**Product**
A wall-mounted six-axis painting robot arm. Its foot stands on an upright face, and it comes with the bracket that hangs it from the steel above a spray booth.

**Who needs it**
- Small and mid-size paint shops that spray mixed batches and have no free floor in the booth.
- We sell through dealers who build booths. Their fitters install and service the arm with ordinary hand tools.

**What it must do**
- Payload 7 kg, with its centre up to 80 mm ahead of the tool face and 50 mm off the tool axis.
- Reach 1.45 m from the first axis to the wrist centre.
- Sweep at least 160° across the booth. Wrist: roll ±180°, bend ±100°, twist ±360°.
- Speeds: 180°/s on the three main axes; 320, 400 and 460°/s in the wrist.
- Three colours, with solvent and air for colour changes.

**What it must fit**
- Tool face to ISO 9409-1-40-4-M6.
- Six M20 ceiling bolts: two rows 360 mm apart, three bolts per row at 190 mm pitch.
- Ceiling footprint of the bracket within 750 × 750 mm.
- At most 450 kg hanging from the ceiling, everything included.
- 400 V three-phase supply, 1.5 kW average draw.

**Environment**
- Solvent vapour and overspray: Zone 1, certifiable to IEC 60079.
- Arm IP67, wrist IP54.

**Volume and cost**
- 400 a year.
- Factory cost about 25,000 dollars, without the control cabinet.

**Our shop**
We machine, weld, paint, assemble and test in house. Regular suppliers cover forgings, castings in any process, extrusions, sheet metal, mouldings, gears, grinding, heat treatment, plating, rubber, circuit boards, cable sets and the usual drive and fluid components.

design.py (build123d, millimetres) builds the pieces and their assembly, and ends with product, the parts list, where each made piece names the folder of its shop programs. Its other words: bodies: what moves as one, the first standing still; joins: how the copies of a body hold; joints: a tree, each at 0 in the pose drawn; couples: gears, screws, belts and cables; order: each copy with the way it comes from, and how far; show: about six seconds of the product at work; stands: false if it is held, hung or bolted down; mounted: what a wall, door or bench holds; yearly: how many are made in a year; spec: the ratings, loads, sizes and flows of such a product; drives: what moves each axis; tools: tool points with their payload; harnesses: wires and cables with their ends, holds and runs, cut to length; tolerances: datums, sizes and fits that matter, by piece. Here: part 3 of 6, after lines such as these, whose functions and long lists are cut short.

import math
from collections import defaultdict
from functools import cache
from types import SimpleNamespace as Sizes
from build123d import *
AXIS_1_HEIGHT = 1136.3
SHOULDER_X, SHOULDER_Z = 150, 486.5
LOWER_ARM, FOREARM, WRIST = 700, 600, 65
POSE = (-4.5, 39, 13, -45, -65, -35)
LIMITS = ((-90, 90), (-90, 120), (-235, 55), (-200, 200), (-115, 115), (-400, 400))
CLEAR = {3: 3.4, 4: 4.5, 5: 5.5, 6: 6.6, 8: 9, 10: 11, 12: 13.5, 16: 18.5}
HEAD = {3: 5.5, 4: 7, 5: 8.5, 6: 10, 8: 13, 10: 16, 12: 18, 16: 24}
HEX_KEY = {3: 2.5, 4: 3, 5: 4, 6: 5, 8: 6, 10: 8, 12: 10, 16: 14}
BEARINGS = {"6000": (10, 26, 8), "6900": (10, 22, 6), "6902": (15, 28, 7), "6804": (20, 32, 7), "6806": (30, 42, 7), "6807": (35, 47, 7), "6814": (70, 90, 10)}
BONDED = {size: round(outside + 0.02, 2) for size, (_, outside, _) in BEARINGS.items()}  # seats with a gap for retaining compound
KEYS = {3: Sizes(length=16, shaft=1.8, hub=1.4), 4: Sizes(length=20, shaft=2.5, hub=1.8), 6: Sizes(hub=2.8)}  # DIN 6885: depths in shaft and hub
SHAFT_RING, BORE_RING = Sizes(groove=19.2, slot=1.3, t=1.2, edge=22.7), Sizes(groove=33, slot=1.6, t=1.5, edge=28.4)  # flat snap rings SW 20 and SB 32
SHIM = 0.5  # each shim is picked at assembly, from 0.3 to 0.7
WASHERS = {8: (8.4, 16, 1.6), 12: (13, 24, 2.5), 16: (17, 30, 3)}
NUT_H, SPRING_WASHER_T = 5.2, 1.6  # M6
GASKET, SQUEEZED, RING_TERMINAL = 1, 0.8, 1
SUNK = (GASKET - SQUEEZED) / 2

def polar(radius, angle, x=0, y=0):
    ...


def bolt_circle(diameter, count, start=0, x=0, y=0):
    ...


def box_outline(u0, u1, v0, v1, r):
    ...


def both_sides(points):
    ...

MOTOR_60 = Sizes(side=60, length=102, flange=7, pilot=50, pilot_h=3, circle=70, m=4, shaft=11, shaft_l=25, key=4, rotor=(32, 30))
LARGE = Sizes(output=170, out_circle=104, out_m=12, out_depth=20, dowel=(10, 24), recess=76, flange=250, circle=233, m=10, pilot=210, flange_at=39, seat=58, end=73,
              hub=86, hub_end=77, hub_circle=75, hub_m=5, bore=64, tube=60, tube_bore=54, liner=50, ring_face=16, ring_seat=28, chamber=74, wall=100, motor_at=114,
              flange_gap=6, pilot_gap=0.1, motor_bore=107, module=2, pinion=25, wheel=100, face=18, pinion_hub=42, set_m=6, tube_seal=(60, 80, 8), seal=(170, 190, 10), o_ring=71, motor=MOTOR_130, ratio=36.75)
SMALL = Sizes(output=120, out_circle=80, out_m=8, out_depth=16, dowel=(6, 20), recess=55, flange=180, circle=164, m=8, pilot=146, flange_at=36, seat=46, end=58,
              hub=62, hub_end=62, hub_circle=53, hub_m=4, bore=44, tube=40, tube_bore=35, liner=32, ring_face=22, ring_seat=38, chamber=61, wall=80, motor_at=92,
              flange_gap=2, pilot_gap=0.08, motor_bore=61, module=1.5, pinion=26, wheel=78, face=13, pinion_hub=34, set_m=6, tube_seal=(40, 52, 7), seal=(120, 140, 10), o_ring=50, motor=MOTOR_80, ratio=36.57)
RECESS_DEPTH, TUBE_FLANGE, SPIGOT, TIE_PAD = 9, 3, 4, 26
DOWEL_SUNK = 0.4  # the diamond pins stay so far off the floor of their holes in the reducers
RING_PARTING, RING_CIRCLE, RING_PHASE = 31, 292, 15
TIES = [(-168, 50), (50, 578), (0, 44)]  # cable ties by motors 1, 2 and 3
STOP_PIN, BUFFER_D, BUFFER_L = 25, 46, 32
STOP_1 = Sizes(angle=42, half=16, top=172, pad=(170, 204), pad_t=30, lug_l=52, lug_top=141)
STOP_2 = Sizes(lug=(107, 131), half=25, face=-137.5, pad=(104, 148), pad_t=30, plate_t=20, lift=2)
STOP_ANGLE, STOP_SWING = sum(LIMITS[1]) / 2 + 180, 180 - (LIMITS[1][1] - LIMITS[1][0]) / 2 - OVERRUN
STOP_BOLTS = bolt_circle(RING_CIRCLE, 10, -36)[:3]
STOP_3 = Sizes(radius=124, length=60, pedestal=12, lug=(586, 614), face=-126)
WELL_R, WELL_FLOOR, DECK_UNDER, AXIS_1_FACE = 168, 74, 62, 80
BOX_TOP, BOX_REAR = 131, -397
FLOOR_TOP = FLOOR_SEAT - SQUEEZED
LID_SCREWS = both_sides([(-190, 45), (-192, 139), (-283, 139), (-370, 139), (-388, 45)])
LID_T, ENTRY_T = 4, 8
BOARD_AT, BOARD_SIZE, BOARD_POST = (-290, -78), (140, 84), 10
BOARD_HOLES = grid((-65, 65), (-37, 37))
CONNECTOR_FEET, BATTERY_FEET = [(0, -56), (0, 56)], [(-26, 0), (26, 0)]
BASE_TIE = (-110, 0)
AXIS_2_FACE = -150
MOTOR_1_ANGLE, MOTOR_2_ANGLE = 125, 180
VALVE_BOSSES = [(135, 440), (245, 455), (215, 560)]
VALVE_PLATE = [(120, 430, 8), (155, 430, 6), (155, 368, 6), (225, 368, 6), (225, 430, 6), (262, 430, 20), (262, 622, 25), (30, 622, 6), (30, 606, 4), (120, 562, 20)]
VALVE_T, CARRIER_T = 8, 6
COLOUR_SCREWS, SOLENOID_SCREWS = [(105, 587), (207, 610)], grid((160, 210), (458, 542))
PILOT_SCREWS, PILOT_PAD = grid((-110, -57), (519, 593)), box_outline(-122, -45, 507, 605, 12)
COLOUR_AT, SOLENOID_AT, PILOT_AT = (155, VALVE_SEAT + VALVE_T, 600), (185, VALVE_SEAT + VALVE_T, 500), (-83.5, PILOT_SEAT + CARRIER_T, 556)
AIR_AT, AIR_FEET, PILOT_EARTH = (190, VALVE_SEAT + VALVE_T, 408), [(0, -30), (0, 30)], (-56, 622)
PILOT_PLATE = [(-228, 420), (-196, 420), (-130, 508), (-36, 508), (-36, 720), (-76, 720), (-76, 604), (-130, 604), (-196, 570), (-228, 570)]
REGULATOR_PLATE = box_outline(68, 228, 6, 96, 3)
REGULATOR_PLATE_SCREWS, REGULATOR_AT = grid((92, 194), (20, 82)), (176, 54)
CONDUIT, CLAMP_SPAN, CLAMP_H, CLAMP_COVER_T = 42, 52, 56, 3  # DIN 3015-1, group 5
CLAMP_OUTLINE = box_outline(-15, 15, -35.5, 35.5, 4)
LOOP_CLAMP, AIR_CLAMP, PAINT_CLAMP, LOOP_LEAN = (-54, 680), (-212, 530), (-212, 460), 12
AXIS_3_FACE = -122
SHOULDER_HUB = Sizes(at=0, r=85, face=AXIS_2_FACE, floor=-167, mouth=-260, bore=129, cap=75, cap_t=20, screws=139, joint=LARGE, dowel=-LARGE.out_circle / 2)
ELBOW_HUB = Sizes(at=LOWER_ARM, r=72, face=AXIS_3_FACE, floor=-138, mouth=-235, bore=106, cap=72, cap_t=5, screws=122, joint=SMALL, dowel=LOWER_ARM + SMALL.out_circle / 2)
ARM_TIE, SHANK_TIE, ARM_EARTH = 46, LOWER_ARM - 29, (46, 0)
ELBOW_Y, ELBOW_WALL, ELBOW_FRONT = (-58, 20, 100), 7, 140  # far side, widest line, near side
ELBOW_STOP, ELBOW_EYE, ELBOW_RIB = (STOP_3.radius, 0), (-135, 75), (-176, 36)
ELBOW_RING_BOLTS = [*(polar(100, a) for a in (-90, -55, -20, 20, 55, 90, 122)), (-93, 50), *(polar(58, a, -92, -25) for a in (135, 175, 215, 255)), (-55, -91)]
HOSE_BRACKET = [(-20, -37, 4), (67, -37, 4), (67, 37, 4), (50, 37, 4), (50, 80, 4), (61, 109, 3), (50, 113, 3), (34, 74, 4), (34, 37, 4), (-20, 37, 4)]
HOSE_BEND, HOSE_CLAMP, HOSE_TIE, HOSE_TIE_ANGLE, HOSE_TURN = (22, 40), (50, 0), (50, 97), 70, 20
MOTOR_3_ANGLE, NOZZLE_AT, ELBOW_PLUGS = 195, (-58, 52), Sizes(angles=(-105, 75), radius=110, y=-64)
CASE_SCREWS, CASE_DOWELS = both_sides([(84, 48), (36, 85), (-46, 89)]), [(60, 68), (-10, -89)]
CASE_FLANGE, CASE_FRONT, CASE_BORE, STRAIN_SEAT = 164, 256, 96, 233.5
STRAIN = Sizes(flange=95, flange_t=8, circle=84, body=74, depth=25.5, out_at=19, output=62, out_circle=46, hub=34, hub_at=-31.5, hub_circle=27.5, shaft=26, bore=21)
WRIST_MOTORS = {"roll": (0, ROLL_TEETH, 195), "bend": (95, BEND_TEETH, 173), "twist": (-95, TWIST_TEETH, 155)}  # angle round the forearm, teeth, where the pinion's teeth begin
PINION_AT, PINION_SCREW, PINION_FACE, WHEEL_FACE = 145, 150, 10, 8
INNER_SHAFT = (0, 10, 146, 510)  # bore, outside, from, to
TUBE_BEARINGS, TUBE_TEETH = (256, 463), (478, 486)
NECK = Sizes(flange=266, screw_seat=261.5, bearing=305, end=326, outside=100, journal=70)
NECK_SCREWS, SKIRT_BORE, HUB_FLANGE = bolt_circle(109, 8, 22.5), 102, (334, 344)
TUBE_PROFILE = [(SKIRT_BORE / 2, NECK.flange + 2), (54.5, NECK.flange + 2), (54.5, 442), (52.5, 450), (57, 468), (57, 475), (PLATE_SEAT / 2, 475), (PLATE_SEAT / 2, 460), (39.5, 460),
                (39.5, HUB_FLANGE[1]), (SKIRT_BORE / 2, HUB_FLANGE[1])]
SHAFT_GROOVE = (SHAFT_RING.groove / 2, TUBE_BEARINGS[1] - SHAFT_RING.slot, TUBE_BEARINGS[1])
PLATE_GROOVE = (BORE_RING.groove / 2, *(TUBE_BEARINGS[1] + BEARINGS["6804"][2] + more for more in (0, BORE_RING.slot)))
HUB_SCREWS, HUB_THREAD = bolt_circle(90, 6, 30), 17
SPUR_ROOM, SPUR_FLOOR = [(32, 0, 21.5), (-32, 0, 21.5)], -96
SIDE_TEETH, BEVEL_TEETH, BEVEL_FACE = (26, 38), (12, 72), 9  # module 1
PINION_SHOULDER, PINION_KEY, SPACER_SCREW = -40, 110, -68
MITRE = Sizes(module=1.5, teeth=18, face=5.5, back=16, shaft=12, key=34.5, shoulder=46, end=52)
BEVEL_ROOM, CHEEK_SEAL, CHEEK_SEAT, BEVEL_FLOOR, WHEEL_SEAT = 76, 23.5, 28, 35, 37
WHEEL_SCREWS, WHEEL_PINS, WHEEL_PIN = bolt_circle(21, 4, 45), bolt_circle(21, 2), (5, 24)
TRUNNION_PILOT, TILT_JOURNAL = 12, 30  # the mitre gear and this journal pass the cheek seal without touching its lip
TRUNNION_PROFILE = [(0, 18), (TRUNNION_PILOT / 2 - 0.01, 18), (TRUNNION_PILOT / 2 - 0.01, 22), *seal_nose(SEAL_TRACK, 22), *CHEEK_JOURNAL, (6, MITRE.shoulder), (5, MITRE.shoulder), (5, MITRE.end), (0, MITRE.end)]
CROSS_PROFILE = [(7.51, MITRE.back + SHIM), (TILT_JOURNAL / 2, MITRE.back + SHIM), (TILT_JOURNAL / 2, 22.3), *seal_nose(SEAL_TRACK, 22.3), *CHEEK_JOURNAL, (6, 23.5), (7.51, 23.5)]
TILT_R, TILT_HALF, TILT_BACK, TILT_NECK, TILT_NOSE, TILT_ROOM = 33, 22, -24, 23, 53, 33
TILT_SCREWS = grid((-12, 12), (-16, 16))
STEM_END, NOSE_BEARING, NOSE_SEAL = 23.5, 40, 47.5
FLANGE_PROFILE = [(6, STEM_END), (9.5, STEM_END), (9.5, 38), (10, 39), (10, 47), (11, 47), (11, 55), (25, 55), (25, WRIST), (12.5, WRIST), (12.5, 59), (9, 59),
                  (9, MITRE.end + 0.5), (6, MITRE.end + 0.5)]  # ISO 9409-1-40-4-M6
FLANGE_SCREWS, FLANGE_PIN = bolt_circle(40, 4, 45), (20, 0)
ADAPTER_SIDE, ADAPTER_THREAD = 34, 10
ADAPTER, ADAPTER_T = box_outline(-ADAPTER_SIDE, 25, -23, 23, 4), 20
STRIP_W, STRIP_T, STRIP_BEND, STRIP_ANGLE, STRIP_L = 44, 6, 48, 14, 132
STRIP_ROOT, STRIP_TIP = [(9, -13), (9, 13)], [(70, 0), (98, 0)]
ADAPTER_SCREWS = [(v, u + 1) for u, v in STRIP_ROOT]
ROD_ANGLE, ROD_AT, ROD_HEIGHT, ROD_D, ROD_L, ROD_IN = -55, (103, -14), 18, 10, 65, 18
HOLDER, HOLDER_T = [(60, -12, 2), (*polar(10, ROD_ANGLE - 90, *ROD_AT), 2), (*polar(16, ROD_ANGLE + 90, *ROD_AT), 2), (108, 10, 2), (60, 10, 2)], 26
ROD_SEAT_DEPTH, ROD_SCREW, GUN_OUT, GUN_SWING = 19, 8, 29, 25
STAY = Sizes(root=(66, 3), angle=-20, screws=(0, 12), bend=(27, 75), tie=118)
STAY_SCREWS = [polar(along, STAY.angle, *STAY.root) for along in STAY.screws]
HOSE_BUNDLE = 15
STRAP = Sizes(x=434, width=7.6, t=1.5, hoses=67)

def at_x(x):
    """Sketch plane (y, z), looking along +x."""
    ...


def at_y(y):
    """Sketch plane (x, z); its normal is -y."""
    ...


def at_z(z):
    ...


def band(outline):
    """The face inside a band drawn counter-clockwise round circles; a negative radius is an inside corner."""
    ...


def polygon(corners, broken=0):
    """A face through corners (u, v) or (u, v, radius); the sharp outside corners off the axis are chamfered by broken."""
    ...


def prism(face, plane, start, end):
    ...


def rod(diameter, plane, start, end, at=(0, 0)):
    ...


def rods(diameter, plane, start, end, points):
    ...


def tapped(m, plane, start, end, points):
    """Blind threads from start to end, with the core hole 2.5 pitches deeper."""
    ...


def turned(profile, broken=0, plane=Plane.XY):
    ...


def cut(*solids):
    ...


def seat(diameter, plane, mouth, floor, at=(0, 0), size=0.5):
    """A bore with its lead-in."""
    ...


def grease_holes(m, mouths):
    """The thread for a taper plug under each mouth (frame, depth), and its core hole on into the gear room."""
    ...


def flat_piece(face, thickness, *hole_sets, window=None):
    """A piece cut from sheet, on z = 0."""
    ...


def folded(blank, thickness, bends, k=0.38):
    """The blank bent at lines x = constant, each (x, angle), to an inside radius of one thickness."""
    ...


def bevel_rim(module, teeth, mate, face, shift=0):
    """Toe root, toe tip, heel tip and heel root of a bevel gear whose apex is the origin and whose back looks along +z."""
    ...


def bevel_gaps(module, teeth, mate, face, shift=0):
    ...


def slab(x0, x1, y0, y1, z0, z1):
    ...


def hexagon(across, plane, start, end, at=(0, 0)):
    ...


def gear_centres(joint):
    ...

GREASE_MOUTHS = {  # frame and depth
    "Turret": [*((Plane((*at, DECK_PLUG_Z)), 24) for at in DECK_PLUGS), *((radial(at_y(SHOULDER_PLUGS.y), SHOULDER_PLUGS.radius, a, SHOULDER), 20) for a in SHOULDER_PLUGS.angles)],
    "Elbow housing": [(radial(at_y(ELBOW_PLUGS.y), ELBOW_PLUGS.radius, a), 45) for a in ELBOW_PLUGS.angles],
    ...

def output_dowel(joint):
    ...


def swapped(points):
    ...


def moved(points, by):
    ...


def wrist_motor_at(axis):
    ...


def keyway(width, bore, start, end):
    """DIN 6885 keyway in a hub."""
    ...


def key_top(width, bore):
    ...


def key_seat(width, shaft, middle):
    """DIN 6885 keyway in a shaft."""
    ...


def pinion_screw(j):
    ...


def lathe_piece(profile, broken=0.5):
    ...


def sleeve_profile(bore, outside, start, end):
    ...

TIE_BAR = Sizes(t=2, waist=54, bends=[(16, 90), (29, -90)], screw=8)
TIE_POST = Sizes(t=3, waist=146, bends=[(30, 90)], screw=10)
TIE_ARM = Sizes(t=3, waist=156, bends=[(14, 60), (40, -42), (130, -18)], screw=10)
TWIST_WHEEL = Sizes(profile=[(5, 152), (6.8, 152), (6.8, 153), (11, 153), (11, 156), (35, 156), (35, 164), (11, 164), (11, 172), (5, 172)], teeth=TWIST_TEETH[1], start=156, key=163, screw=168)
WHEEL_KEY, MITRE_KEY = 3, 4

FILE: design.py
def make_trunnion():
    with BuildPart() as trunnion:
        revolve(Plane.XZ * polygon(TRUNNION_PROFILE, 0.4), Axis.Z)
        with Locations(*WHEEL_SCREWS):
            Hole(CLEAR[4] / 2)
        with Locations(*WHEEL_PINS):
            Hole(WHEEL_PIN[0] / 2)
    return trunnion.part


def make_wheel_shim():  # sets the backlash of a bevel pair
    return flat_piece(band([(0, 0, 16.5)]), SHIM, (CLEAR[4], WHEEL_SCREWS), window=(band([(0, 0, 6.2)]) + band([(*at, 3) for at in WHEEL_PINS])).face())


def make_cross_shaft():
    with BuildPart() as shaft:
        revolve(Plane.XZ * polygon(CROSS_PROFILE, 0.4), Axis.Z)
        cut(*tapped(4, at_z, WHEEL_SEAT - SHIM, 27, WHEEL_SCREWS), keyway(MITRE_KEY, MITRE.shaft, 0, WHEEL_SEAT))
    return shaft.part


def make_tilt_housing():
    with BuildPart() as tilt:
        with BuildSketch(Plane.XZ):
            Circle(TILT_R)
            with Locations((TILT_BACK, 0)):
                Rectangle(TILT_NECK - TILT_BACK, 80, align=(Align.MIN, Align.CENTER), mode=Mode.INTERSECT)
        extrude(amount=TILT_HALF, both=True)
        add(rod(42, at_x, TILT_NECK, TILT_NOSE))
        cut(rod(TILT_ROOM, at_x, TILT_BACK, MITRE.back), *seat(BONDED["6902"], at_x, MITRE.back, STEM_END), rod(24, at_x, STEM_END, 30), rod(28.5, at_x, 30, NOSE_BEARING),
            *seat(BONDED["6804"], at_x, NOSE_SEAL, NOSE_BEARING), *seat(35, at_x, TILT_NOSE, NOSE_SEAL))
        cut(*seat(BONDED["6806"], at_y, -TILT_HALF, 7 - TILT_HALF), rod(35, at_y, 7 - TILT_HALF, -5), *seat(TRUNNION_PILOT, at_y, TILT_HALF, 10))
        cut(*rods(4, at_y, 10, TILT_HALF, WHEEL_SCREWS), *rods(WHEEL_PIN[0], at_y, 16, TILT_HALF, swapped(WHEEL_PINS)), *tapped(3, at_x, TILT_BACK, TILT_BACK + 7, TILT_SCREWS))
        cut(*grease_holes(8, GREASE_MOUTHS["Tilt housing"]))
    return tilt.part


def make_tilt_lid():
    return flat_piece(band(box_outline(-21, 21, -22, 22, 3)), 2, (CLEAR[3], TILT_SCREWS))


def make_tool_flange():
    with BuildPart() as flange:
        revolve(Plane.XZ * polygon(FLANGE_PROFILE, 0.4), Axis.Z)
        cut(*rods(6, at_z, 55, WRIST, FLANGE_SCREWS), rod(6, at_z, WRIST - 7, WRIST, FLANGE_PIN), keyway(MITRE_KEY, MITRE.shaft, 0, WRIST))
    return flange.part


# ================================================================ gun mount and valve plates
def make_gun_adapter():
    with BuildPart() as adapter:
        extrude(band(ADAPTER), ADAPTER_T, dir=(0, 0, 1))
        add(rod(24.96, at_z, -4, 0))
        with Locations((0, 0, ADAPTER_T)), Locations(*FLANGE_SCREWS):
            CounterBoreHole(CLEAR[6] / 2, 5.5, 9)
        cut(rod(6, at_z, 0, 8, FLANGE_PIN), *tapped(6, at_x, -ADAPTER_SIDE, ADAPTER_THREAD - ADAPTER_SIDE, ADAPTER_SCREWS))
    return adapter.part


def strip_blank():
    half = [(0, -STRIP_W / 2, 2), (88, -STRIP_W / 2, 20), (STRIP_L, -8, 4)]
    return flat_piece(polygon(both_sides(half)), STRIP_T, (CLEAR[6], STRIP_ROOT + STRIP_TIP))


def make_gun_bracket():
    return folded(strip_blank(), STRIP_T, [(STRIP_BEND, STRIP_ANGLE)])


ROD_SEAT = Plane((*ROD_AT, ROD_HEIGHT), x_dir=(0, 0, 1), z_dir=(*polar(1, ROD_ANGLE), 0))


def make_gun_holder():
    with BuildPart() as holder:
        extrude(polygon(HOLDER), HOLDER_T, dir=(0, 0, 1))
        cut(*tapped(6, at_z, 0, 9.5, STRIP_TIP), ROD_SEAT * rod(ROD_D, at_z, -ROD_SEAT_DEPTH, 1), ROD_SEAT * rod(6, at_y, 0, -25, (0, -ROD_SCREW)))
        cut(*tapped(4, at_z, HOLDER_T, HOLDER_T - 7, STAY_SCREWS))
    return holder.part


def stay_blank():
    half = [(-5, -6, 2), (STAY.tie - 8, -6, 1), (STAY.tie - 6, -4, 1), (STAY.tie + 6, -4, 1), (STAY.tie + 8, -6, 1), (STAY.tie + 12, -6, 2)]
    return flat_piece(polygon(both_sides(half)), CARRIER_T, (CLEAR[4], [(along, 0) for along in STAY.screws]))


def make_hose_stay():
    return folded(stay_blank(), CARRIER_T, [STAY.bend])


def clamp_screws(at, lean=0):
    return bolt_circle(CLAMP_SPAN, 2, lean - 90, *at)


def make_valve_plate():
    return flat_piece(polygon(VALVE_PLATE), VALVE_T, (CLEAR[6], VALVE_BOSSES), (6, COLOUR_SCREWS + SOLENOID_SCREWS + moved(AIR_FEET, AIR_AT[::2])))

def make_pilot_plate():
    return flat_piece(polygon([(*c, 5) for c in PILOT_PLATE]), CARRIER_T, (CLEAR[6], PILOT_SCREWS), (6, clamp_screws(LOOP_CLAMP, LOOP_LEAN) + clamp_screws(AIR_CLAMP) + clamp_screws(PAINT_CLAMP) + [PILOT_EARTH]))


def hose_blank():
    return flat_piece(polygon(HOSE_BRACKET), CARRIER_T, (CLEAR[6], clamp_screws((0, 0), -HOSE_TURN)), (6, clamp_screws(HOSE_CLAMP)))


def make_hose_bracket():
    return folded(hose_blank(), CARRIER_T, [HOSE_BEND])


REGULATOR_FEET = [(0, -22), (0, 22)]


def make_regulator_plate():
    return flat_piece(band(REGULATOR_PLATE), CARRIER_T, (CLEAR[4], REGULATOR_PLATE_SCREWS), (4, moved(REGULATOR_FEET, REGULATOR_AT)))


def make_measurement_board():
    length, width = BOARD_SIZE
    return flat_piece(polygon(both_sides([(-length / 2, -width / 2), (length / 2, -width / 2)])), 1.6, (3.2, BOARD_HOLES))


# ================================================================ bought parts
def solid_of(*bodies, less=()):
    with BuildPart() as part:
        add(list(bodies))
        if less:
            cut(*less)
    return part.part


def make_screw(standard, m, length):
    tip = [(0, -length), (0.4 * m, -length), (m / 2, 0.1 * m - length)]
    head, key, top = {"ISO4762": ([(m / 2, 0), (HEAD[m] / 2, 0), (HEAD[m] / 2, 0.9 * m), (0.45 * HEAD[m], m), (0, m)], HEX_KEY[m], m),
                      "ISO7380": ([(m / 2, 0), (0.875 * m, 0), (0.875 * m, 0.1 * m), (0.62 * m, 0.55 * m, 0.4 * m), (0, 0.55 * m)], 0.62 * m, 0.55 * m),
                      "ISO10642": ([(m / 2, -0.62 * m), (1.12 * m, 0), (0, 0)], 0.62 * m, 0),
                      "ISO4026": ([(m / 2, 0), (0, 0)], m / 2, 0)}[standard]
    return solid_of(turned(tip + head), less=[hexagon(key, at_z, top - 0.42 * m, top + 1)])


def make_inner_ring(size):
    bore, outside, width = BEARINGS[size]
    return lathe_piece(sleeve_profile(bore, bore + 0.32 * (outside - bore), 0, width), 0)


def make_outer_ring(size):
    bore, outside, width = BEARINGS[size]
    return lathe_piece(sleeve_profile(bore + 0.32 * (outside - bore) + 0.4, outside, 0, width), 0.3)


LIP_SEAT, LIP_T = 39, 1.2  # of the sealed 6806


def make_sealed_outer_ring():
    width = BEARINGS["6806"][2]
    return solid_of(make_outer_ring("6806"), less=[rod(LIP_SEAT, at_z, 0, LIP_T), rod(LIP_SEAT, at_z, width - LIP_T, width)])


def make_bearing_seal():
    """Sprung into the outer ring; its lip rubs on the inner ring."""
    lip = make_inner_ring("6806").bounding_box().max.X - 0.08
    return lathe_piece([(lip, 0.2), (LIP_SEAT / 2, 0.2), (LIP_SEAT / 2, LIP_T), (lip + 1.2, LIP_T), (lip, 0.6)], 0)


def make_snap_ring(ring):
    return solid_of(turned(sleeve_profile(*sorted((ring.groove, ring.edge)), 0, ring.t)), less=[slab(-2, 2, -20, 0, 0, ring.t)])


def make_spring_washer():
    return solid_of(turned(sleeve_profile(6.1, 11.8, 0, SPRING_WASHER_T)), less=[Rot(30, 0, 0) * slab(0, 7, 0, 0.5, -3, 3)])


def make_seal(shaft, outside, width):
    section = [(0.2, 0), (1, 0), (1, 1), (0.75, 1), (0.72, 0.3), (0.4, 0.3), (0.42, 0.92), (0.22, 0.92), (0, 0.75), (0, 0.68), (0.2, 0.28)]
    return lathe_piece([(shaft / 2 + a * (outside - shaft) / 2 if a else shaft / 2 - 0.08, b * width) for a, b in section], 0)


def make_key(width):
    with BuildPart() as key:
        with BuildSketch():
            SlotOverall(KEYS[width].length, width)
        extrude(amount=width)
        chamfer(key.faces().sort_by(Axis.Z)[0].edges() + key.faces().sort_by(Axis.Z)[-1].edges(), 0.2)
    return key.part


def make_spring_pin(d, length, wall=1, slot=0.6):
    with BuildPart() as pin:
        with Locations((0, 0, -length / 2)):
            Cylinder(d / 2, length)
            chamfer(pin.edges().filter_by(GeomType.CIRCLE), 1, 0.5 * wall)
            Cylinder(d / 2 - wall, length, mode=Mode.SUBTRACT)
        with Locations((0, -d / 2, -length / 2)):
            Box(slot, d, length, mode=Mode.SUBTRACT)
    return pin.part


def make_washer(bore, outside, thickness):
    return lathe_piece(sleeve_profile(bore, outside, 0, thickness), 0)


def make_o_ring(bore, cord):
    return solid_of(Solid.make_torus((bore + cord) / 2, cord / 2))


def motor_sockets(motor):
    """Mouths of the power and the resolver socket, and the way their plugs come out."""
    if motor is MOTOR_60:
        return [(15, -11, motor.length), (15, 11, motor.length)], (0, 0, 1)
    return [(-motor.side / 2, y, motor.length - 22) for y in (-12, 12)], (-1, 0, 0)


def make_motor(motor):
    half, rear = motor.side / 2, motor.length - (0 if motor is MOTOR_60 else 38)
    corners = bolt_circle(motor.circle, 4, 45)
    with BuildPart() as case:
        extrude(band(box_outline(-half, half, -half, half, motor.side / 10)), rear, dir=(0, 0, 1))
        cut(*(prism(band([(u, v, 0.62 * HEAD[motor.m]), (2 * u, 2 * v, half * 0.7)]), at_z, motor.flange, motor.length) for u, v in corners))
        add(rod(motor.pilot - 0.02, at_z, -motor.pilot_h, 0))
        if rear < motor.length:
            add([turned([(0, rear), (0.8 * half, rear), (0.8 * half, motor.length, 4), (0, motor.length)]), slab(-half, 0, -24, 24, rear, motor.length - 8)])
        cut(*rods(CLEAR[motor.m], at_z, 0, motor.flange, corners), rod(motor.shaft + 0.1, at_z, -10, motor.rotor[1] + 40), rod(motor.rotor[0] + 1, at_z, 19.5, motor.rotor[1] + 20.5))
    return case.part


def make_rotor(motor):
    return solid_of(rod(motor.shaft - 0.02, at_z, -motor.shaft_l, motor.rotor[1] + 39), rod(motor.rotor[0], at_z, 20, motor.rotor[1] + 20),
                    slab(0, key_top(motor.key, motor.shaft) - 0.3, 0.01 - motor.key / 2, motor.key / 2 - 0.01, 1 - motor.shaft_l, -motor.pilot_h - 3))


def make_reducer_case(j):
    profile = [(j.output / 2 + 0.2, 29), (j.pilot / 2 - 0.02, 29), (j.pilot / 2 - 0.02, j.flange_at), (j.flange / 2, j.flange_at), (j.flange / 2, j.seat), (j.pilot / 2 - 0.02, j.seat),
               (j.pilot / 2 - 0.02, j.end), (j.hub / 2 + 0.1, j.end), (j.hub / 2 + 0.1, 48.3), (j.output / 2 + 0.2, 48.3)]
    return solid_of(turned(profile, 0.5), less=rods(CLEAR[j.m], at_z, j.flange_at, j.seat, bolt_circle(j.circle, 12)))


def make_reducer_output(j):
    profile = [(j.recess / 2, 0), (j.output / 2, 0), (j.output / 2, 48), (j.hub / 2 + 0.3, 48), (j.hub / 2 + 0.3, 39.7), (j.tube / 2, 39.7), (j.tube / 2, RECESS_DEPTH), (j.recess / 2, RECESS_DEPTH)]
    return solid_of(turned(profile, 0.5), less=[*rods(j.out_m, at_z, 0, j.out_depth, bolt_circle(j.out_circle, 8, 22.5)), rod(j.dowel[0], at_z, 0, j.dowel[1] / 2, output_dowel(j))])


def make_reducer_input(j):
    return solid_of(turned(sleeve_profile(j.bore, j.hub, 40, j.hub_end), 0.5), less=rods(j.hub_m, at_z, j.hub_end - 10, j.hub_end, bolt_circle(j.hub_circle, 6)))


def make_strain_wave_case():
    s = STRAIN
    profile = [(s.shaft / 2 + 0.2, -s.depth), (s.body / 2 - 0.01, -s.depth), (s.body / 2 - 0.01, 0), (s.flange / 2, 0), (s.flange / 2, s.flange_t), (s.body / 2, s.flange_t), (s.body / 2, s.out_at - 3),
               (s.output / 2 + 0.2, s.out_at - 3), (s.output / 2 + 0.2, 2), (s.shaft / 2 + 0.2, 2)]
    return solid_of(turned(profile, 0.5), less=rods(3.5, at_z, 0, s.flange_t, bolt_circle(s.circle, 12)))


def make_strain_wave_output():
    s = STRAIN
    return solid_of(turned(sleeve_profile(s.shaft + 0.9, s.output - 0.04, 2.3, s.out_at), 0.5), less=rods(4, at_z, s.out_at - 7, s.out_at, bolt_circle(s.out_circle, 8)))


def make_strain_wave_input():
    s = STRAIN
    profile = [(s.bore / 2, s.hub_at), (s.hub / 2, s.hub_at), (s.hub / 2, -s.depth - 0.4), (s.shaft / 2, -s.depth - 0.4), (s.shaft / 2, s.out_at + 1), (s.bore / 2, s.out_at + 1)]
    return solid_of(turned(profile), less=rods(3, at_z, s.hub_at, s.hub_at + 4.8, bolt_circle(s.hub_circle, 6)))


def make_bevel_wheel():
    pinion, wheel = BEVEL_TEETH
    rim = bevel_rim(1, wheel, pinion, BEVEL_FACE, -0.4)
    profile = [(6, 5), (20, 5), (22, rim[0][1]), *rim, (rim[3][0], 11), (17, 11), (16, 9), (6, 9)]
    return solid_of(turned(profile), less=[*bevel_gaps(1, wheel, pinion, BEVEL_FACE, -0.4), *rods(CLEAR[4], at_z, 0, 12, WHEEL_SCREWS), *rods(WHEEL_PIN[0], at_z, 0, 12, swapped(WHEEL_PINS)),
                                           keyway(MITRE_KEY, MITRE.shaft, 0, 12)])


def make_bevel_pinion():
    rim = bevel_rim(1, *BEVEL_TEETH, BEVEL_FACE, 0.4)
    journal = [(5.005, SHIM - PINION_SHOULDER), (5.005, -SPUR_FLOOR)]  # 10 m5
    profile = [(0, rim[0][1]), *rim, (rim[3][0], 37.5), (7, 37.5), (7, SHIM - PINION_SHOULDER), *journal, (5, 0.5 - SPUR_FLOOR), (5, 123.5), (4.5, 124), (0, 124)]
    return solid_of(turned(profile), less=[*bevel_gaps(1, *BEVEL_TEETH, BEVEL_FACE, 0.4), key_seat(WHEEL_KEY, 10, PINION_KEY)])


def make_mitre_gear():
    m = MITRE
    rim, shank = bevel_rim(m.module, m.teeth, m.teeth, m.face), m.shaft / 2 - 0.01
    profile = [(0, 9.5), (7, 9.5), (7, rim[0][1]), *rim, (9.25, rim[3][1]), (9.25, m.back), (7.5, m.back), (7.5, 22.5), (7.2, 22.8), (shank, 22.8), (shank, m.shoulder), (5, m.shoulder),
               (5, m.end - 0.4), (4.6, m.end), (0, m.end)]
    return solid_of(turned(profile), less=[*bevel_gaps(m.module, m.teeth, m.teeth, m.face), key_seat(MITRE_KEY, m.shaft, m.key), rod(6, at_z, m.end - 11, m.end)])


def make_gland(thread, cable):
    across = thread + 4
    dome = turned([(0, 5), (across / 2 - 1, 5), (across / 2 - 1, 22, 4), (0, 22)])
    return solid_of(rod(thread, at_z, -8, 0), hexagon(across, at_z, 0, 5), dome, hexagon(across, at_z, 8, 17), less=[rod(cable, at_z, -10, 30)])


SWITCH_LEADS = (0, 17, 12)  # where the leads leave the pressure switch and the exhaust valve


def make_exhaust_valve():
    body = turned([(0, 5), (16, 5), (16, 19, 2), (0, 19)])
    return solid_of(rod(16, at_z, -8, 0), hexagon(22, at_z, 0, 5), body, slab(-7, 7, 0, SWITCH_LEADS[1], 7, 16), less=[rod(10, at_z, -8, 16.5), rod(8, at_x, -17, 17, (0, 11.5))])


def make_purge_nozzle():
    return solid_of(rod(6, at_z, -5, 0), hexagon(12, at_z, 0, 12), rod(11, at_z, 12, 24), less=[rod(4, at_z, 3, 24), rod(3, at_y, -8, 8, (0, 6))])


def make_pressure_switch():
    """Its stud takes the enclosure's pressure; the vent in its cap gives the diaphragm the booth's."""
    return solid_of(rod(10, at_z, -7, 0), hexagon(22, at_z, 0, 5), rod(32, at_z, 5, 19), slab(-7, 7, 0, SWITCH_LEADS[1], 7, 16), less=[rod(3, at_z, -7, 10), rod(2, at_z, 15, 19)])


def make_connector_block():
    return solid_of(slab(-14, 14, -62, 62, 0, 4), slab(-4, 4, -48, 48, 4, 42), slab(-14, 14, -48, 48, 42, 62), less=rods(CLEAR[4], at_z, 0, 4, CONNECTOR_FEET))


def make_battery():
    return solid_of(slab(-32, 32, -10, 10, 0, 4), prism(band(box_outline(-10, 10, 0, 22, 6)), at_x, -20, 20), less=rods(CLEAR[4], at_z, 0, 4, BATTERY_FEET))


def make_standoff():
    return solid_of(hexagon(5.5, at_z, 0, BOARD_POST), rod(3, at_z, -4, 0), less=[rod(3, at_z, 2.5, BOARD_POST)])


def make_clamp_half():
    return solid_of(prism(band(CLAMP_OUTLINE), at_z, 0, CLAMP_H / 2), less=[rod(CONDUIT, at_x, -20, 20), *rods(CLEAR[6], at_z, 0, 30, clamp_screws((0, 0)))])


def make_clamp_cover():
    return flat_piece(band(CLAMP_OUTLINE), CLAMP_COVER_T, (7, clamp_screws((0, 0))))


# Hose fittings of the paint and air units: tip, the way the hose leaves, length
UP, SLANT = (-1, 0, 0), (*polar(1, 140), 0)
COLOUR_PORTS = [*(((x - 38, 56, 6), SLANT, 50) for x in (-40, -3, 34)), ((-78, 14, 6), UP, 20)]
FLUSH_PORTS = [((x - 38, 56, -14), SLANT, 50) for x in (0, 28, 56)]  # dump by the outlet, then blow-out air and solvent at the far end
SOLENOID_PORTS = [((-57, y, z), UP, 16) for y, z in ((55, -18), (45, 18), (90, 18), (26, -18))]  # 6 bar pilot air in, trigger air out, atomising air out and in
AIR_PORTS, AIR_SOCKET = [((-39, y, 0), UP, 16) for y in (52, 26)], (-25, 76, 0)  # in and out
SELECT_OUTLETS = [((11 * k - 38, 82, 45), (0, 0, 1), 13) for k in range(6)]  # pilot air of the block's six valves
SELECT_INLETS = [((x + SOLENOID_AT[0] - COLOUR_AT[0], 40, -30), (0, 1, 0), 13) for (x, _, _), _, _ in SELECT_OUTLETS]
VALVE_SOCKET = (-43, 88, -18)
PILOT_PORTS = [((-57, 108, 18), UP, 16), ((57, 108, 18), (1, 0, 0), 16)]
REGULATOR_PORTS = [((x, y, 14), UP, -x - 8) for x, y in ((-62, -11), (-48, 0), (-40, 11))]
GUN_PORTS = [((-24, y, -34), (0, -0.6, -0.8), 18) for y in (-23, -11, 1)]  # slanted, so that the hoses pass the bent wrist
GUN_SIDE, GUN_EARTH, FAN_KNOB = 14, (0, 17), (2, -18)  # the knob's needle shares the air between cap and horns, and so sets the pattern's width


def fittings(ports, diameter):
    profile = lambda length: [(0, 0), (0.42 * diameter, 0), (0.42 * diameter, -3), (diameter / 2, -3), (diameter / 2, -10), (0.4 * diameter, -10), (0.4 * diameter, -length), (0, -length)]
    return [turned(profile(length), plane=Plane(tip, z_dir=way)) for tip, way, length in ports]


def make_colour_valves():
    valves = [Plane(tip, z_dir=way) * rod(d, at_z, -48, -18) for d, ports in ((19, COLOUR_PORTS[:3]), (17, FLUSH_PORTS)) for tip, way, _ in ports]
    return solid_of(slab(-60, 60, 0, 28, -20, 20), slab(-30, 54, 0, 28, -36, -20), *valves, *fittings(COLOUR_PORTS, 13), *fittings(FLUSH_PORTS, 11), *fittings(SELECT_INLETS, 9),
                    less=rods(CLEAR[6], at_y, 0, 28, moved(COLOUR_SCREWS, (-COLOUR_AT[0], -COLOUR_AT[2]))))


def make_solenoid_box():
    return solid_of(slab(-43, 43, 0, 4, -50, 50), prism(band(box_outline(-43, 43, -33, 33, 3)), at_y, 4, 112), *fittings(SOLENOID_PORTS, 13), *fittings(SELECT_OUTLETS, 9),
                    less=rods(CLEAR[6], at_y, 0, 4, moved(SOLENOID_SCREWS, (-SOLENOID_AT[0], -SOLENOID_AT[2]))))


def make_air_regulator():
    return solid_of(slab(-25, 25, 0, 4, -37, 37), prism(band(box_outline(-25, 25, -22, 22, 3)), at_y, 4, 92), *fittings(AIR_PORTS, 13), less=rods(CLEAR[6], at_y, 0, 4, AIR_FEET))


def make_pilot_box():
    return solid_of(slab(-43, 43, 0, 4, -45, 45), prism(band(box_outline(-43, 43, -29, 29, 3)), at_y, 4, 122), *fittings(PILOT_PORTS, 13),
                    less=[*rods(CLEAR[6], at_y, 0, 4, moved(PILOT_SCREWS, (-PILOT_AT[0], -PILOT_AT[2]))), rod(10, at_y, 112, 122)])


def make_gauge():
    return lathe_piece([(0, -8), (5, -8), (5, 0), (12, 0), (12, 4), (38, 4, 3), (38, 26, 3), (33, 26), (33, 24), (0, 24)], 0)


def make_regulator():
    body = turned([(0, 0), (16, 0), (16, 22, 3), (8, 26), (8, 32, 2), (0, 32)])
    return solid_of(prism(band([(0, -22, 6), (0, 0, 19), (0, 22, 6), (0, 0, 19)]), at_z, 0, 8.5), body, *fittings(REGULATOR_PORTS, 10), less=rods(CLEAR[4], at_z, 0, 9, REGULATOR_FEET))


def make_forearm_strap():
    """One loop round the forearm and, behind it, one round the hoses."""
    tube, ends = TUBE_PROFILE[1][0], (STRAP.x - STRAP.width / 2, STRAP.x + STRAP.width / 2)
    loops = [(2 * tube, (0, 0)), (HOSE_BUNDLE - 1, (STRAP.hoses, 0))]
    return solid_of(slab(ends[0] - 2, ends[1] + 2, tube, tube + 5, -6, 6), *(rod(d + 2 * STRAP.t, at_x, *ends, at) for d, at in loops), less=[rod(d, at_x, *ends, at) for d, at in loops])


def make_spray_gun():
    spindle = turned([(0, -50), (12, -50, 4), (12, -30), (9, -30), (9, -27), (17, -27, 2), (17, -9), (12, -9), (12, 28), (16, 28), (16, 42), (11, 45), (3, 45), (2, 48), (0, 48)])
    horns = [prism(polygon([(s * 7, 43), (s * 13, 43), (s * 13, 54), (s * 10, 54)]), at_y, -4, 4) for s in (-1, 1)]
    flutes = [*rods(2.4, at_z, -45, -32, bolt_circle(25, 14)), *rods(2.4, at_z, 31, 39, bolt_circle(33, 18))]
    return solid_of(spindle, prism(band(box_outline(-GUN_SIDE, GUN_SIDE, -GUN_SIDE, GUN_SIDE, 3)), at_z, -9, 26), slab(-29, -8, -15, 15, -23, -10), *horns, *fittings(GUN_PORTS, 9),
                    rod(7, at_y, -10, -21, FAN_KNOB), rod(13, at_y, -21, -28, FAN_KNOB),
                    less=[rod(ROD_D + 0.04, at_x, -20, 20), rod(6, at_y, 0, 20), rod(1.2, at_z, 40, 50), rod(4, at_y, -GUN_SIDE, 7 - GUN_SIDE, GUN_EARTH), *flutes])


# ================================================================ where each copy stands, and the order in which it is fitted
BASE = Location(Plane((0, 0, AXIS_1_HEIGHT), x_dir=(0, 0, -1), z_dir=(0, -1, 0)))
TURRET = BASE * Rot(0, 0, POSE[0])
ARM = TURRET * Pos(SHOULDER_X, 0, SHOULDER_Z) * Rot(0, POSE[1], 0)
UPPER = ARM * Pos(0, 0, LOWER_ARM) * Rot(0, POSE[2], 0)
FORE = UPPER * Rot(POSE[3], 0, 0)
FORK = FORE * Pos(FOREARM, 0, 0)
TILT = FORK * Rot(0, POSE[4], 0)
TOOL = TILT * Rot(POSE[5], 0, 0)
TO_X, TO_Y, FROM_Y, FLIP = Plane.YZ.location, Plane.ZX.location, Plane.XZ.location, Rot(180, 0, 0)
X, Y, Z = Vector(1, 0, 0), Vector(0, 1, 0), Vector(0, 0, 1)

PLACES, BODIES, SCREWS = defaultdict(list), defaultdict(list, base=[]), {}
JOINS, JOINTS, COUPLES, MOTORS, EARTH_SCREWS = [], [], [], {}, {}


def point(frame, *at):
    return [round(v, 4) for v in (frame * Pos(*at)).position]


def way(frame, direction):
    return [round(v, 7) for v in (frame * Pos(*direction)).position - frame.position]


def put(piece, body, *places):
    names = [f"{piece}-{len(PLACES[piece]) + k + 1}" for k in range(len(places))]
    PLACES[piece] += places
    BODIES[body] += names
    return names


def last(piece):
    return f"{piece}-{len(PLACES[piece])}"


def step(names, frame=None, direction=Z, travel=60):
    """travel: how far it comes along the direction, or its moves from its place outward."""
    if isinstance(travel, list):
        return {"put": names, "path": [way(frame, move) for move in travel]}
    return {"put": names, "from": way(frame, direction), "travel": travel} if frame else {"put": names}


def fit(piece, body, place, direction=Z, travel=60, **joins):
    """One copy, which comes from a direction of its own frame; press="Housing-1" joins it."""
    names = put(piece, body, place)
    JOINS.extend([names[0], other, how] for how, other in joins.items())
    return step(names, place if travel else None, direction, travel)


def group(name, steps, frame, direction, travel):
    return [{"group": name, "steps": steps}, step(["@" + name], frame, direction, travel)]


def screws(m, length, body, seat, points=((0, 0),), standard="ISO4762", travel=None, painted=False, locked=False, patched=False):
    """Screws whose heads bear on the frame seat, coming from its +z."""
    name = {"ISO4762": "Cap screw", "ISO7380": "Button screw", "ISO10642": "Sunk screw", "ISO4026": "Set screw"}[standard] + f" M{m}x{length}" + " painted" * painted + " thread lock" * locked + " nylon patch" * patched
    SCREWS[name] = (standard, m, length)
    return step(put(name, body, *(seat * Pos(*at) for at in points)), seat, Z, travel or length + 5)


def set_screw(m, length, body, frame, height, bears_at, side=1):
    return screws(m, length, body, frame * Pos(side * (bears_at + length), 0, height) * Rot(0, 90 * side, 0), standard="ISO4026", locked=True)


def bearing(size, place, outer, inner, direction=Z, travel=40, floating=False):
    """outer and inner: the body and the copy that each ring sits on. A floating outer ring is only greased, and slides in its seat."""
    rings = put(f"Bearing {size} outer", outer[0], place) + put(f"Bearing {size} inner", inner[0], place)
    # Outer rings are set in a retaining compound of medium strength, which a puller breaks
    # Inner rings are pushed onto ground journals and placed by shoulders, spacers or the bonded ring
    if not floating:
        JOINS.append([rings[0], outer[1], "glue"])
    JOINS.append([rings[1], inner[1], "press"])
    return step(rings, place, direction, travel)


def washed(m, length, body, seat, points):
    """Screws with hardened washers, which spread their load on aluminium."""
    return [step(put(f"Washer M{m}", body, *(seat * Pos(*at) for at in points)), seat, Z, 110), screws(m, length, body, seat * Pos(0, 0, WASHERS[m][2]), points)]


def key(width, body, frame, shaft, middle, travel=6):
    """A parallel key in the keyway on the +x side of a shaft along z."""
    return fit(f"Key {width}", body, frame * Pos(shaft / 2 - KEYS[width].shaft, 0, middle) * TO_X * Rot(0, 0, 90), Z, travel)


def grease_plugs(piece, m, body, frame):
    return [fit(f"Grease plug M{m}", body, frame * mouth.location, Z, 12) for mouth, _ in GREASE_MOUTHS[piece]]


def hinge(name, on, moves, frame, direction=Z, axis=None):
    limits = {"range": [limit - POSE[axis - 1] for limit in LIMITS[axis - 1]]} if axis else {}
    JOINTS.append({"name": name, "type": "hinge", "on": on, "moves": moves, "at": point(frame, 0, 0, 0), "axis": way(frame, direction), **limits})


def couple(follows, drive, ratio, follower, driver, **more):
    COUPLES.append({"follows": follows, "drive": drive, "ratio": ratio, "between": [follower, driver], **more})


def meshed(teeth, phase, mate, direction):
    """The angle of a mating gear that stands in that direction, so that its gap faces a tooth."""
    return direction + 180 + 180 / mate + (direction - phase) * teeth / mate


def main_drive(n, size, j, body, housing, frame, out_body, out_frame, motor_angle, motor_turn, sense):
    """Reducer, centre wheel, cable tube and motor of axis n; both frames lie on the output face."""
    shaft, rotor = f"input {n}", f"rotor {n}"
    beside = frame * Pos(*polar(gear_centres(j), motor_angle))
    spun, motor = beside * Rot(0, 0, meshed(j.wheel, 0, j.pinion, motor_angle)), beside * Pos(0, 0, j.motor_at) * Rot(0, 0, motor_turn)
    unit = put(f"{size} reducer case", body, frame) + put(f"{size} reducer output", out_body, out_frame) + put(f"{size} reducer input", shaft, frame)
    servo = put(f"{size} motor", body, motor) + put(f"{size} motor rotor", rotor, spun * Pos(0, 0, j.motor_at))
    steps = [fit(f"{size} tube seal", body, frame * Pos(0, 0, j.motor_at - 3) * FLIP, Z, 120, press=housing),
             *group(f"reducer {n}", [step(unit), fit(f"{size} wheel", shaft, frame), screws(j.hub_m, 16, shaft, frame * Pos(0, 0, j.hub_end + 8), bolt_circle(j.hub_circle, 6), locked=True)], frame, -Z, 120),
             screws(j.m, 35 if j is LARGE else 25, body, frame * Pos(0, 0, j.flange_at) * FLIP, bolt_circle(j.circle, 12)),
             fit(f"{size} cable tube", out_body, out_frame, -Z, 130, glue=unit[1]),
             fit(f"{size} liner", out_body, out_frame, -Z, 130, press=last(f"{size} cable tube")),
             *group(f"motor {n}", [step(servo), fit(f"{size} pinion", rotor, spun, -Z), set_screw(j.set_m, 8 if j is LARGE else 6, rotor, spun, pinion_screw(j), j.motor.shaft / 2, -1)], frame, Z, 210),
             screws(j.motor.m, 25 if j is LARGE else 16, body, motor * Pos(0, 0, j.motor.flange), bolt_circle(j.motor.circle, 4, 45))]
    hinge(shaft, body, shaft, frame * Pos(0, 0, j.end - 5))
    hinge(rotor, body, rotor, motor)
    couple(shaft, f"axis {n}", sense * j.ratio, unit[2], unit[1], unit=True)
    couple(rotor, shaft, -j.wheel / j.pinion, last(f"{size} pinion"), last(f"{size} wheel"))
    MOTORS[n] = (servo, motor, j.motor)
    return steps


def diamond_pin(size, j, body, frame, link):
    """Pressed into the bare casting, with an anvil behind it; its head only slides into the reducer, whose bearings so take no pressing force."""
    return fit(f"{size} dowel", body, frame * Pos(*output_dowel(j), j.dowel[1] / 2 - DOWEL_SUNK) * FLIP, -Z, 20, press=link)


def stop_pin(pin, body, frame, length, housing):
    return [fit(pin, body, frame, Z, 40, press=housing), fit("Stop buffer", body, frame * Pos(0, 0, length - 1 - BUFFER_L), Z, 40, press=last(pin))]


def joint_ring(n, frame, stopped=False):
    steps = [fit("Joint ring", "turret", frame, travel=0), fit("Large joint seal", "turret", frame * Pos(0, 0, 5), press=last("Joint ring"))]
    seat = frame * Rot(0, 0, STOP_ANGLE) * Pos(0, 0, LARGE.ring_face) * FLIP
    steps = [*group(f"ring {n}", steps, frame, -Z, 60), screws(12, 35, "turret", seat, bolt_circle(RING_CIRCLE, 10, -36)[len(STOP_BOLTS) * stopped:], painted=True)]
    if stopped:
        s = STOP_2
        pads = [seat * Rot(0, 0, side * STOP_SWING) * Pos(sum(s.pad) / 2, -side * (s.half + s.pad_t / 2), (s.plate_t + s.lift) / 2) for side in (1, -1)]
        steps += [*group("shoulder stop", [fit("Stop plate", "turret", seat, travel=0), *(fit("Shoulder buffer", "turret", pad, Z, 25, glue="Stop plate-1") for pad in pads)], seat, Z, 30),
                  screws(12, 55, "turret", seat * Pos(0, 0, s.plate_t), STOP_BOLTS, painted=True)]
    return steps


def earth_screw(name, length, body, seat, m=6):
    """A screw on a bare seat, with a ring terminal under its head."""
    fitted = screws(m, length, body, seat * Pos(0, 0, RING_TERMINAL))
    EARTH_SCREWS[name] = (fitted["put"][0], f"ring M{m}", seat)
    return fitted


def tie(piece, body, seat, travel=12, strip=TIE_BAR, **swung):
    return [{**fit(piece, body, seat, Z, travel), **swung}, screws(6, strip.screw, body, seat * Pos(0, 0, strip.t), standard="ISO7380", locked=True)]


def clamp(body, seat):
    """The lower half of a conduit clamp, then the steps that close it."""
    middle = seat * Pos(0, 0, CLAMP_H / 2)
    return fit("Clamp half", body, middle * FLIP, -Z, 30), [
        fit("Clamp half", body, middle, Z, 30), fit("Clamp cover", body, seat * Pos(0, 0, CLAMP_H), Z, 10), screws(6, 65, body, seat * Pos(0, 0, CLAMP_H + CLAMP_COVER_T), clamp_screws((0, 0)), locked=True)]


JOINT_1, JOINT_2, JOINT_3 = TURRET * Pos(0, 0, AXIS_1_FACE), TURRET * Pos(SHOULDER_X, AXIS_2_FACE, SHOULDER_Z) * TO_Y, UPPER * Pos(0, AXIS_3_FACE, 0) * TO_Y
TIE_SEATS = {"house": JOINT_1 * Pos(*TIES[0], LARGE.motor_at) * Rot(0, 0, -80), "dome": TURRET * Pos(TIES[1][0], AXIS_2_FACE + LARGE.motor_at, TIES[1][1]) * FROM_Y * FLIP,
             "arm": ARM * Pos(0, SHOULDER_HUB.floor, ARM_TIE) * FROM_Y * Rot(0, 0, 90), "base": BASE * Pos(*BASE_TIE, FLOOR_TOP) * Rot(0, 0, 180),
             "elbow": JOINT_3 * Pos(*TIES[2][::-1], SMALL.motor_at) * Rot(0, 0, 180), "shank": ARM * Pos(0, ELBOW_HUB.floor, SHANK_TIE) * FROM_Y * Rot(0, 0, -90)}
hinge("axis 1", "base", "turret", JOINT_1 * Pos(0, 0, 40), axis=1)
hinge("axis 2", "turret", "lower arm", JOINT_2 * Pos(0, 0, 40), axis=2)
hinge("axis 3", "lower arm", "elbow", JOINT_3 * Pos(0, 0, 40), axis=3)
hinge("axis 4", "elbow", "forearm", UPPER * Pos(STRAIN_SEAT + 10, 0, 0), X, axis=4)
hinge("axis 5", "forearm", "tilt", FORK, Y, axis=5)
hinge("axis 6", "tilt", "flange", TILT * Pos(30, 0, 0), X, axis=6)

# ---------------------------------------------------------------- turret, base and lower arm
ON_BASE, ON_SHOULDER, ON_ELBOW = BASE * Pos(0, 0, AXIS_1_FACE), ARM * Pos(0, AXIS_2_FACE, 0) * TO_Y, ARM * Pos(0, AXIS_3_FACE, LOWER_ARM) * TO_Y * Rot(0, 0, 180)
ARM_LUG = ARM * Pos(0, SHOULDER_HUB.floor, 0) * FROM_Y * Pos(*ARM_EARTH)
DOG = TURRET * Rot(0, 0, STOP_1.angle) * Pos(sum(STOP_1.pad) / 2, 0, (AXIS_1_FACE + LARGE.ring_seat + STOP_1.lug_top) / 2)
BASE_STEPS = [
    fit("Base", "base", BASE, travel=0),
    diamond_pin("Large", LARGE, "base", ON_BASE, "Base-1"),
    fit("Lid gasket", "base", BASE * Pos(0, 0, BOX_TOP - SUNK)),
    fit("Box lid", "base", BASE * Pos(0, 0, BOX_TOP + SQUEEZED)),
    screws(6, 12, "base", BASE * Pos(0, 0, BOX_TOP + SQUEEZED + LID_T), LID_SCREWS, "ISO7380", painted=True),
    fit("Rating plate", "base", BASE * Pos(0, 0, BOX_TOP + SQUEEZED + LID_T), glue="Box lid-1"),
]
ARM_STEPS = [
    fit("Lower arm", "lower arm", ARM, travel=0),
    diamond_pin("Large", LARGE, "lower arm", ON_SHOULDER, "Lower arm-1"),
    diamond_pin("Small", SMALL, "lower arm", ON_ELBOW, "Lower arm-1"),
]
ORDER = [
    fit("Turret", "turret", TURRET, travel=0),
    *main_drive(1, "Large", LARGE, "turret", "Turret-1", JOINT_1, "base", ON_BASE, MOTOR_1_ANGLE, 0, 1),
    *main_drive(2, "Large", LARGE, "turret", "Turret-1", JOINT_2, "lower arm", ON_SHOULDER, 90 - MOTOR_2_ANGLE, 90, -1),
    *joint_ring(1, JOINT_1),
    *(fit("Turret buffer", "turret", DOG * Pos(0, side * (STOP_1.half + STOP_1.pad_t / 2)), Y * side, 40, glue="Turret-1") for side in (1, -1)),
    *joint_ring(2, JOINT_2, stopped=True),
    *tie("Tie hook", "turret", TIE_SEATS["house"], [(0, 0, 20), (0, -22, 0), (-44, 8, 0), (0, 0, 150)]),
    *tie("Tie bar", "turret", TIE_SEATS["dome"], 60),
    *grease_plugs("Turret", 10, "turret", TURRET),
    fit("Large O-ring", "base", ON_BASE * Pos(0, 0, SPIGOT + 1), -Z, 15),
    *group("base", BASE_STEPS, BASE, -Z, 60),
    screws(12, 35, "base", ON_BASE * Pos(0, 0, -17) * FLIP, bolt_circle(LARGE.out_circle, 8, 22.5)),
    fit("Large O-ring", "lower arm", ON_SHOULDER * Pos(0, 0, SPIGOT + 1), -Z, 15),
    *group("lower arm", ARM_STEPS, ARM, -Y, 80),
    *washed(12, 35, "lower arm", ARM * Pos(0, SHOULDER_HUB.floor, 0) * FROM_Y, bolt_circle(LARGE.out_circle, 8, 22.5)),
    *tie("Tie bar", "lower arm", TIE_SEATS["arm"], [(0, 0, 25), (-72, 0, 0), (0, 0, 90)]),
    *tie("Tie arm", "lower arm", TIE_SEATS["shank"], [(-220, 0, 84), (0, 0, 30)], TIE_ARM, turn={"at": point(ARM, 0, -180, 565), "axis": way(ARM, X), "angle": 40}),
    earth_screw("arm", 10, "lower arm", ARM_LUG),
]

# ---------------------------------------------------------------- elbow
NOZZLE = JOINT_3 * Pos(*NOZZLE_AT[::-1], SMALL.motor_at)

ELBOW_STEPS = [
    fit("Elbow housing", "elbow", UPPER, travel=0),
    *main_drive(3, "Small", SMALL, "elbow", "Elbow housing-1", JOINT_3, "lower arm", ON_ELBOW, 90 - MOTOR_3_ANGLE, 180, 1),
    *tie("Tie post", "elbow", TIE_SEATS["elbow"], 150, TIE_POST),
    fit("Purge nozzle", "elbow", NOZZLE, Z, 150),
    *grease_plugs("Elbow housing", 10, "elbow", UPPER),
    *group("ring 3", [fit("Elbow ring", "elbow", UPPER * Pos(0, AXIS_3_FACE, 0), travel=0), fit("Small joint seal", "elbow", JOINT_3 * Pos(0, 0, 5), press="Elbow ring-1")], JOINT_3, -Z, 60),
    screws(8, 30, "elbow", UPPER * Pos(0, AXIS_3_FACE + SMALL.ring_face, 0) * FROM_Y, ELBOW_RING_BOLTS, painted=True),
    *stop_pin("Elbow pin", "elbow", UPPER * Pos(0, AXIS_3_FACE + SMALL.ring_seat, 0) * FROM_Y * Pos(*ELBOW_STOP), STOP_3.length, "Elbow ring-1"),
    fit("Small O-ring", "lower arm", ON_ELBOW * Pos(0, 0, SPIGOT + 1), -Z, 15),
]
ORDER += [*group("elbow", ELBOW_STEPS, UPPER, Y, 80), *washed(8, 30, "lower arm", ARM * Pos(0, ELBOW_HUB.floor, LOWER_ARM) * FROM_Y, bolt_circle(SMALL.out_circle, 8, 22.5))]

# ---------------------------------------------------------------- wrist drive and forearm
IN_ELBOW, IN_FOREARM = UPPER * TO_X, FORE * TO_X  # z along the forearm
BEVEL_PHASE = 180 / BEVEL_TEETH[0]
SHAFT_PHASE = meshed(SIDE_TEETH[1], BEVEL_PHASE, SIDE_TEETH[0], 180)
SHAFTS, STRAIN_AT = IN_FOREARM * Rot(0, 0, SHAFT_PHASE), Pos(0, 0, STRAIN_SEAT)


def wrist_motor(n, axis, wheel_phase):
    angle, (pinion, wheel), _ = WRIST_MOTORS[axis]
    beside, rotor = IN_ELBOW * Pos(*wrist_motor_at(axis)), f"rotor {n}"
    spun, motor = beside * Rot(0, 0, meshed(wheel, wheel_phase, pinion, angle)), beside * Pos(0, 0, ELBOW_FRONT) * Rot(0, 0, 90 * round(angle / 90)) * FLIP
    servo = put("Wrist motor", "elbow", motor) + put("Wrist motor rotor", rotor, spun * Pos(0, 0, ELBOW_FRONT) * FLIP)
    hinge(rotor, "elbow", rotor, motor, -Z)
    MOTORS[n] = (servo, motor, MOTOR_60)
    return [*group(f"motor {n}", [step(servo), fit(f"{axis.title()} pinion", rotor, spun), set_screw(4, 5, rotor, spun, PINION_SCREW, MOTOR_60.shaft / 2, -1)], motor, Z, 80),
            screws(4, 16, "elbow", motor * Pos(0, 0, MOTOR_60.flange), bolt_circle(MOTOR_60.circle, 4, 45), locked=True)]


def keyed(piece, body, frame, w, direction):
    """A wheel on a 10 mm shaft, with its set screw on the key."""
    return [fit(piece, body, frame, direction), set_screw(4, 5, body, frame, w.screw, 5 - KEYS[WHEEL_KEY].shaft + WHEEL_KEY)]


DRIVE_STEPS = [
    fit("Motor plate", "elbow", IN_ELBOW * Pos(0, 0, ELBOW_FRONT), travel=0),
    *(fit("Case dowel", "elbow", IN_ELBOW * Pos(*at, ELBOW_FRONT - 8), press="Motor plate-1") for at in CASE_DOWELS),
    *wrist_motor(4, "roll", 0), *wrist_motor(5, "bend", SHAFT_PHASE + POSE[3]), *wrist_motor(6, "twist", SHAFT_PHASE + POSE[3]),
]
INNER_STEPS = [  # both bearings are pressed on while the shaft's other end is free for an anvil; they then slide into their seats, and the rear one is bonded
    fit("Inner shaft", "inner shaft", SHAFTS, travel=0),
    key(WHEEL_KEY, "inner shaft", SHAFTS, INNER_SHAFT[1], TWIST_WHEEL.key),
    *keyed("Twist wheel", "inner shaft", SHAFTS, TWIST_WHEEL, -Z),
    bearing("6900", IN_ELBOW * Pos(0, 0, INNER_SHAFT[2]), ("elbow", "Motor plate-1"), ("inner shaft", "Inner shaft-1"), -Z),
]
FOREARM_STEPS = [
    fit("Forearm hub", "forearm", IN_FOREARM, travel=0),
    bearing("6804", IN_FOREARM * Pos(0, 0, TUBE_BEARINGS[0]), ("forearm", "Forearm hub-1"), ("tube shaft", "Tube shaft-1"), travel=100),
    fit("Forearm tube", "forearm", IN_FOREARM, travel=90),
    screws(6, 25, "forearm", IN_FOREARM * Pos(0, 0, HUB_FLANGE[0]) * FLIP, HUB_SCREWS, travel=120, locked=True),
]
NECK_STEPS = [
    fit("Neck sleeve", "elbow", IN_ELBOW, travel=0),
    bearing("6814", IN_ELBOW * Pos(0, 0, NECK.bearing), ("elbow", "Neck sleeve-1"), ("forearm", "Forearm hub-1")),
    fit("Forearm seal", "elbow", IN_ELBOW * Pos(0, 0, NECK.end) * FLIP, -Z, press="Neck sleeve-1"),
]
TUBE_STEPS = [
    fit("Bearing plate", "forearm", IN_FOREARM, travel=0, press="Forearm tube-1"),
    bearing("6804", IN_FOREARM * Pos(0, 0, TUBE_BEARINGS[1]), ("forearm", "Bearing plate-1"), ("tube shaft", "Tube shaft-1")),
    fit("Bore snap ring", "forearm", IN_FOREARM * Pos(0, 0, PLATE_GROOVE[2] - BORE_RING.t), Z, 10, snap="Bearing plate-1"),
    fit("Tube shaft", "tube shaft", SHAFTS, Z, 310),
    fit("Shaft snap ring", "tube shaft", SHAFTS * Pos(0, 0, SHAFT_GROOVE[1]), -Z, 300, snap="Tube shaft-1"),
]
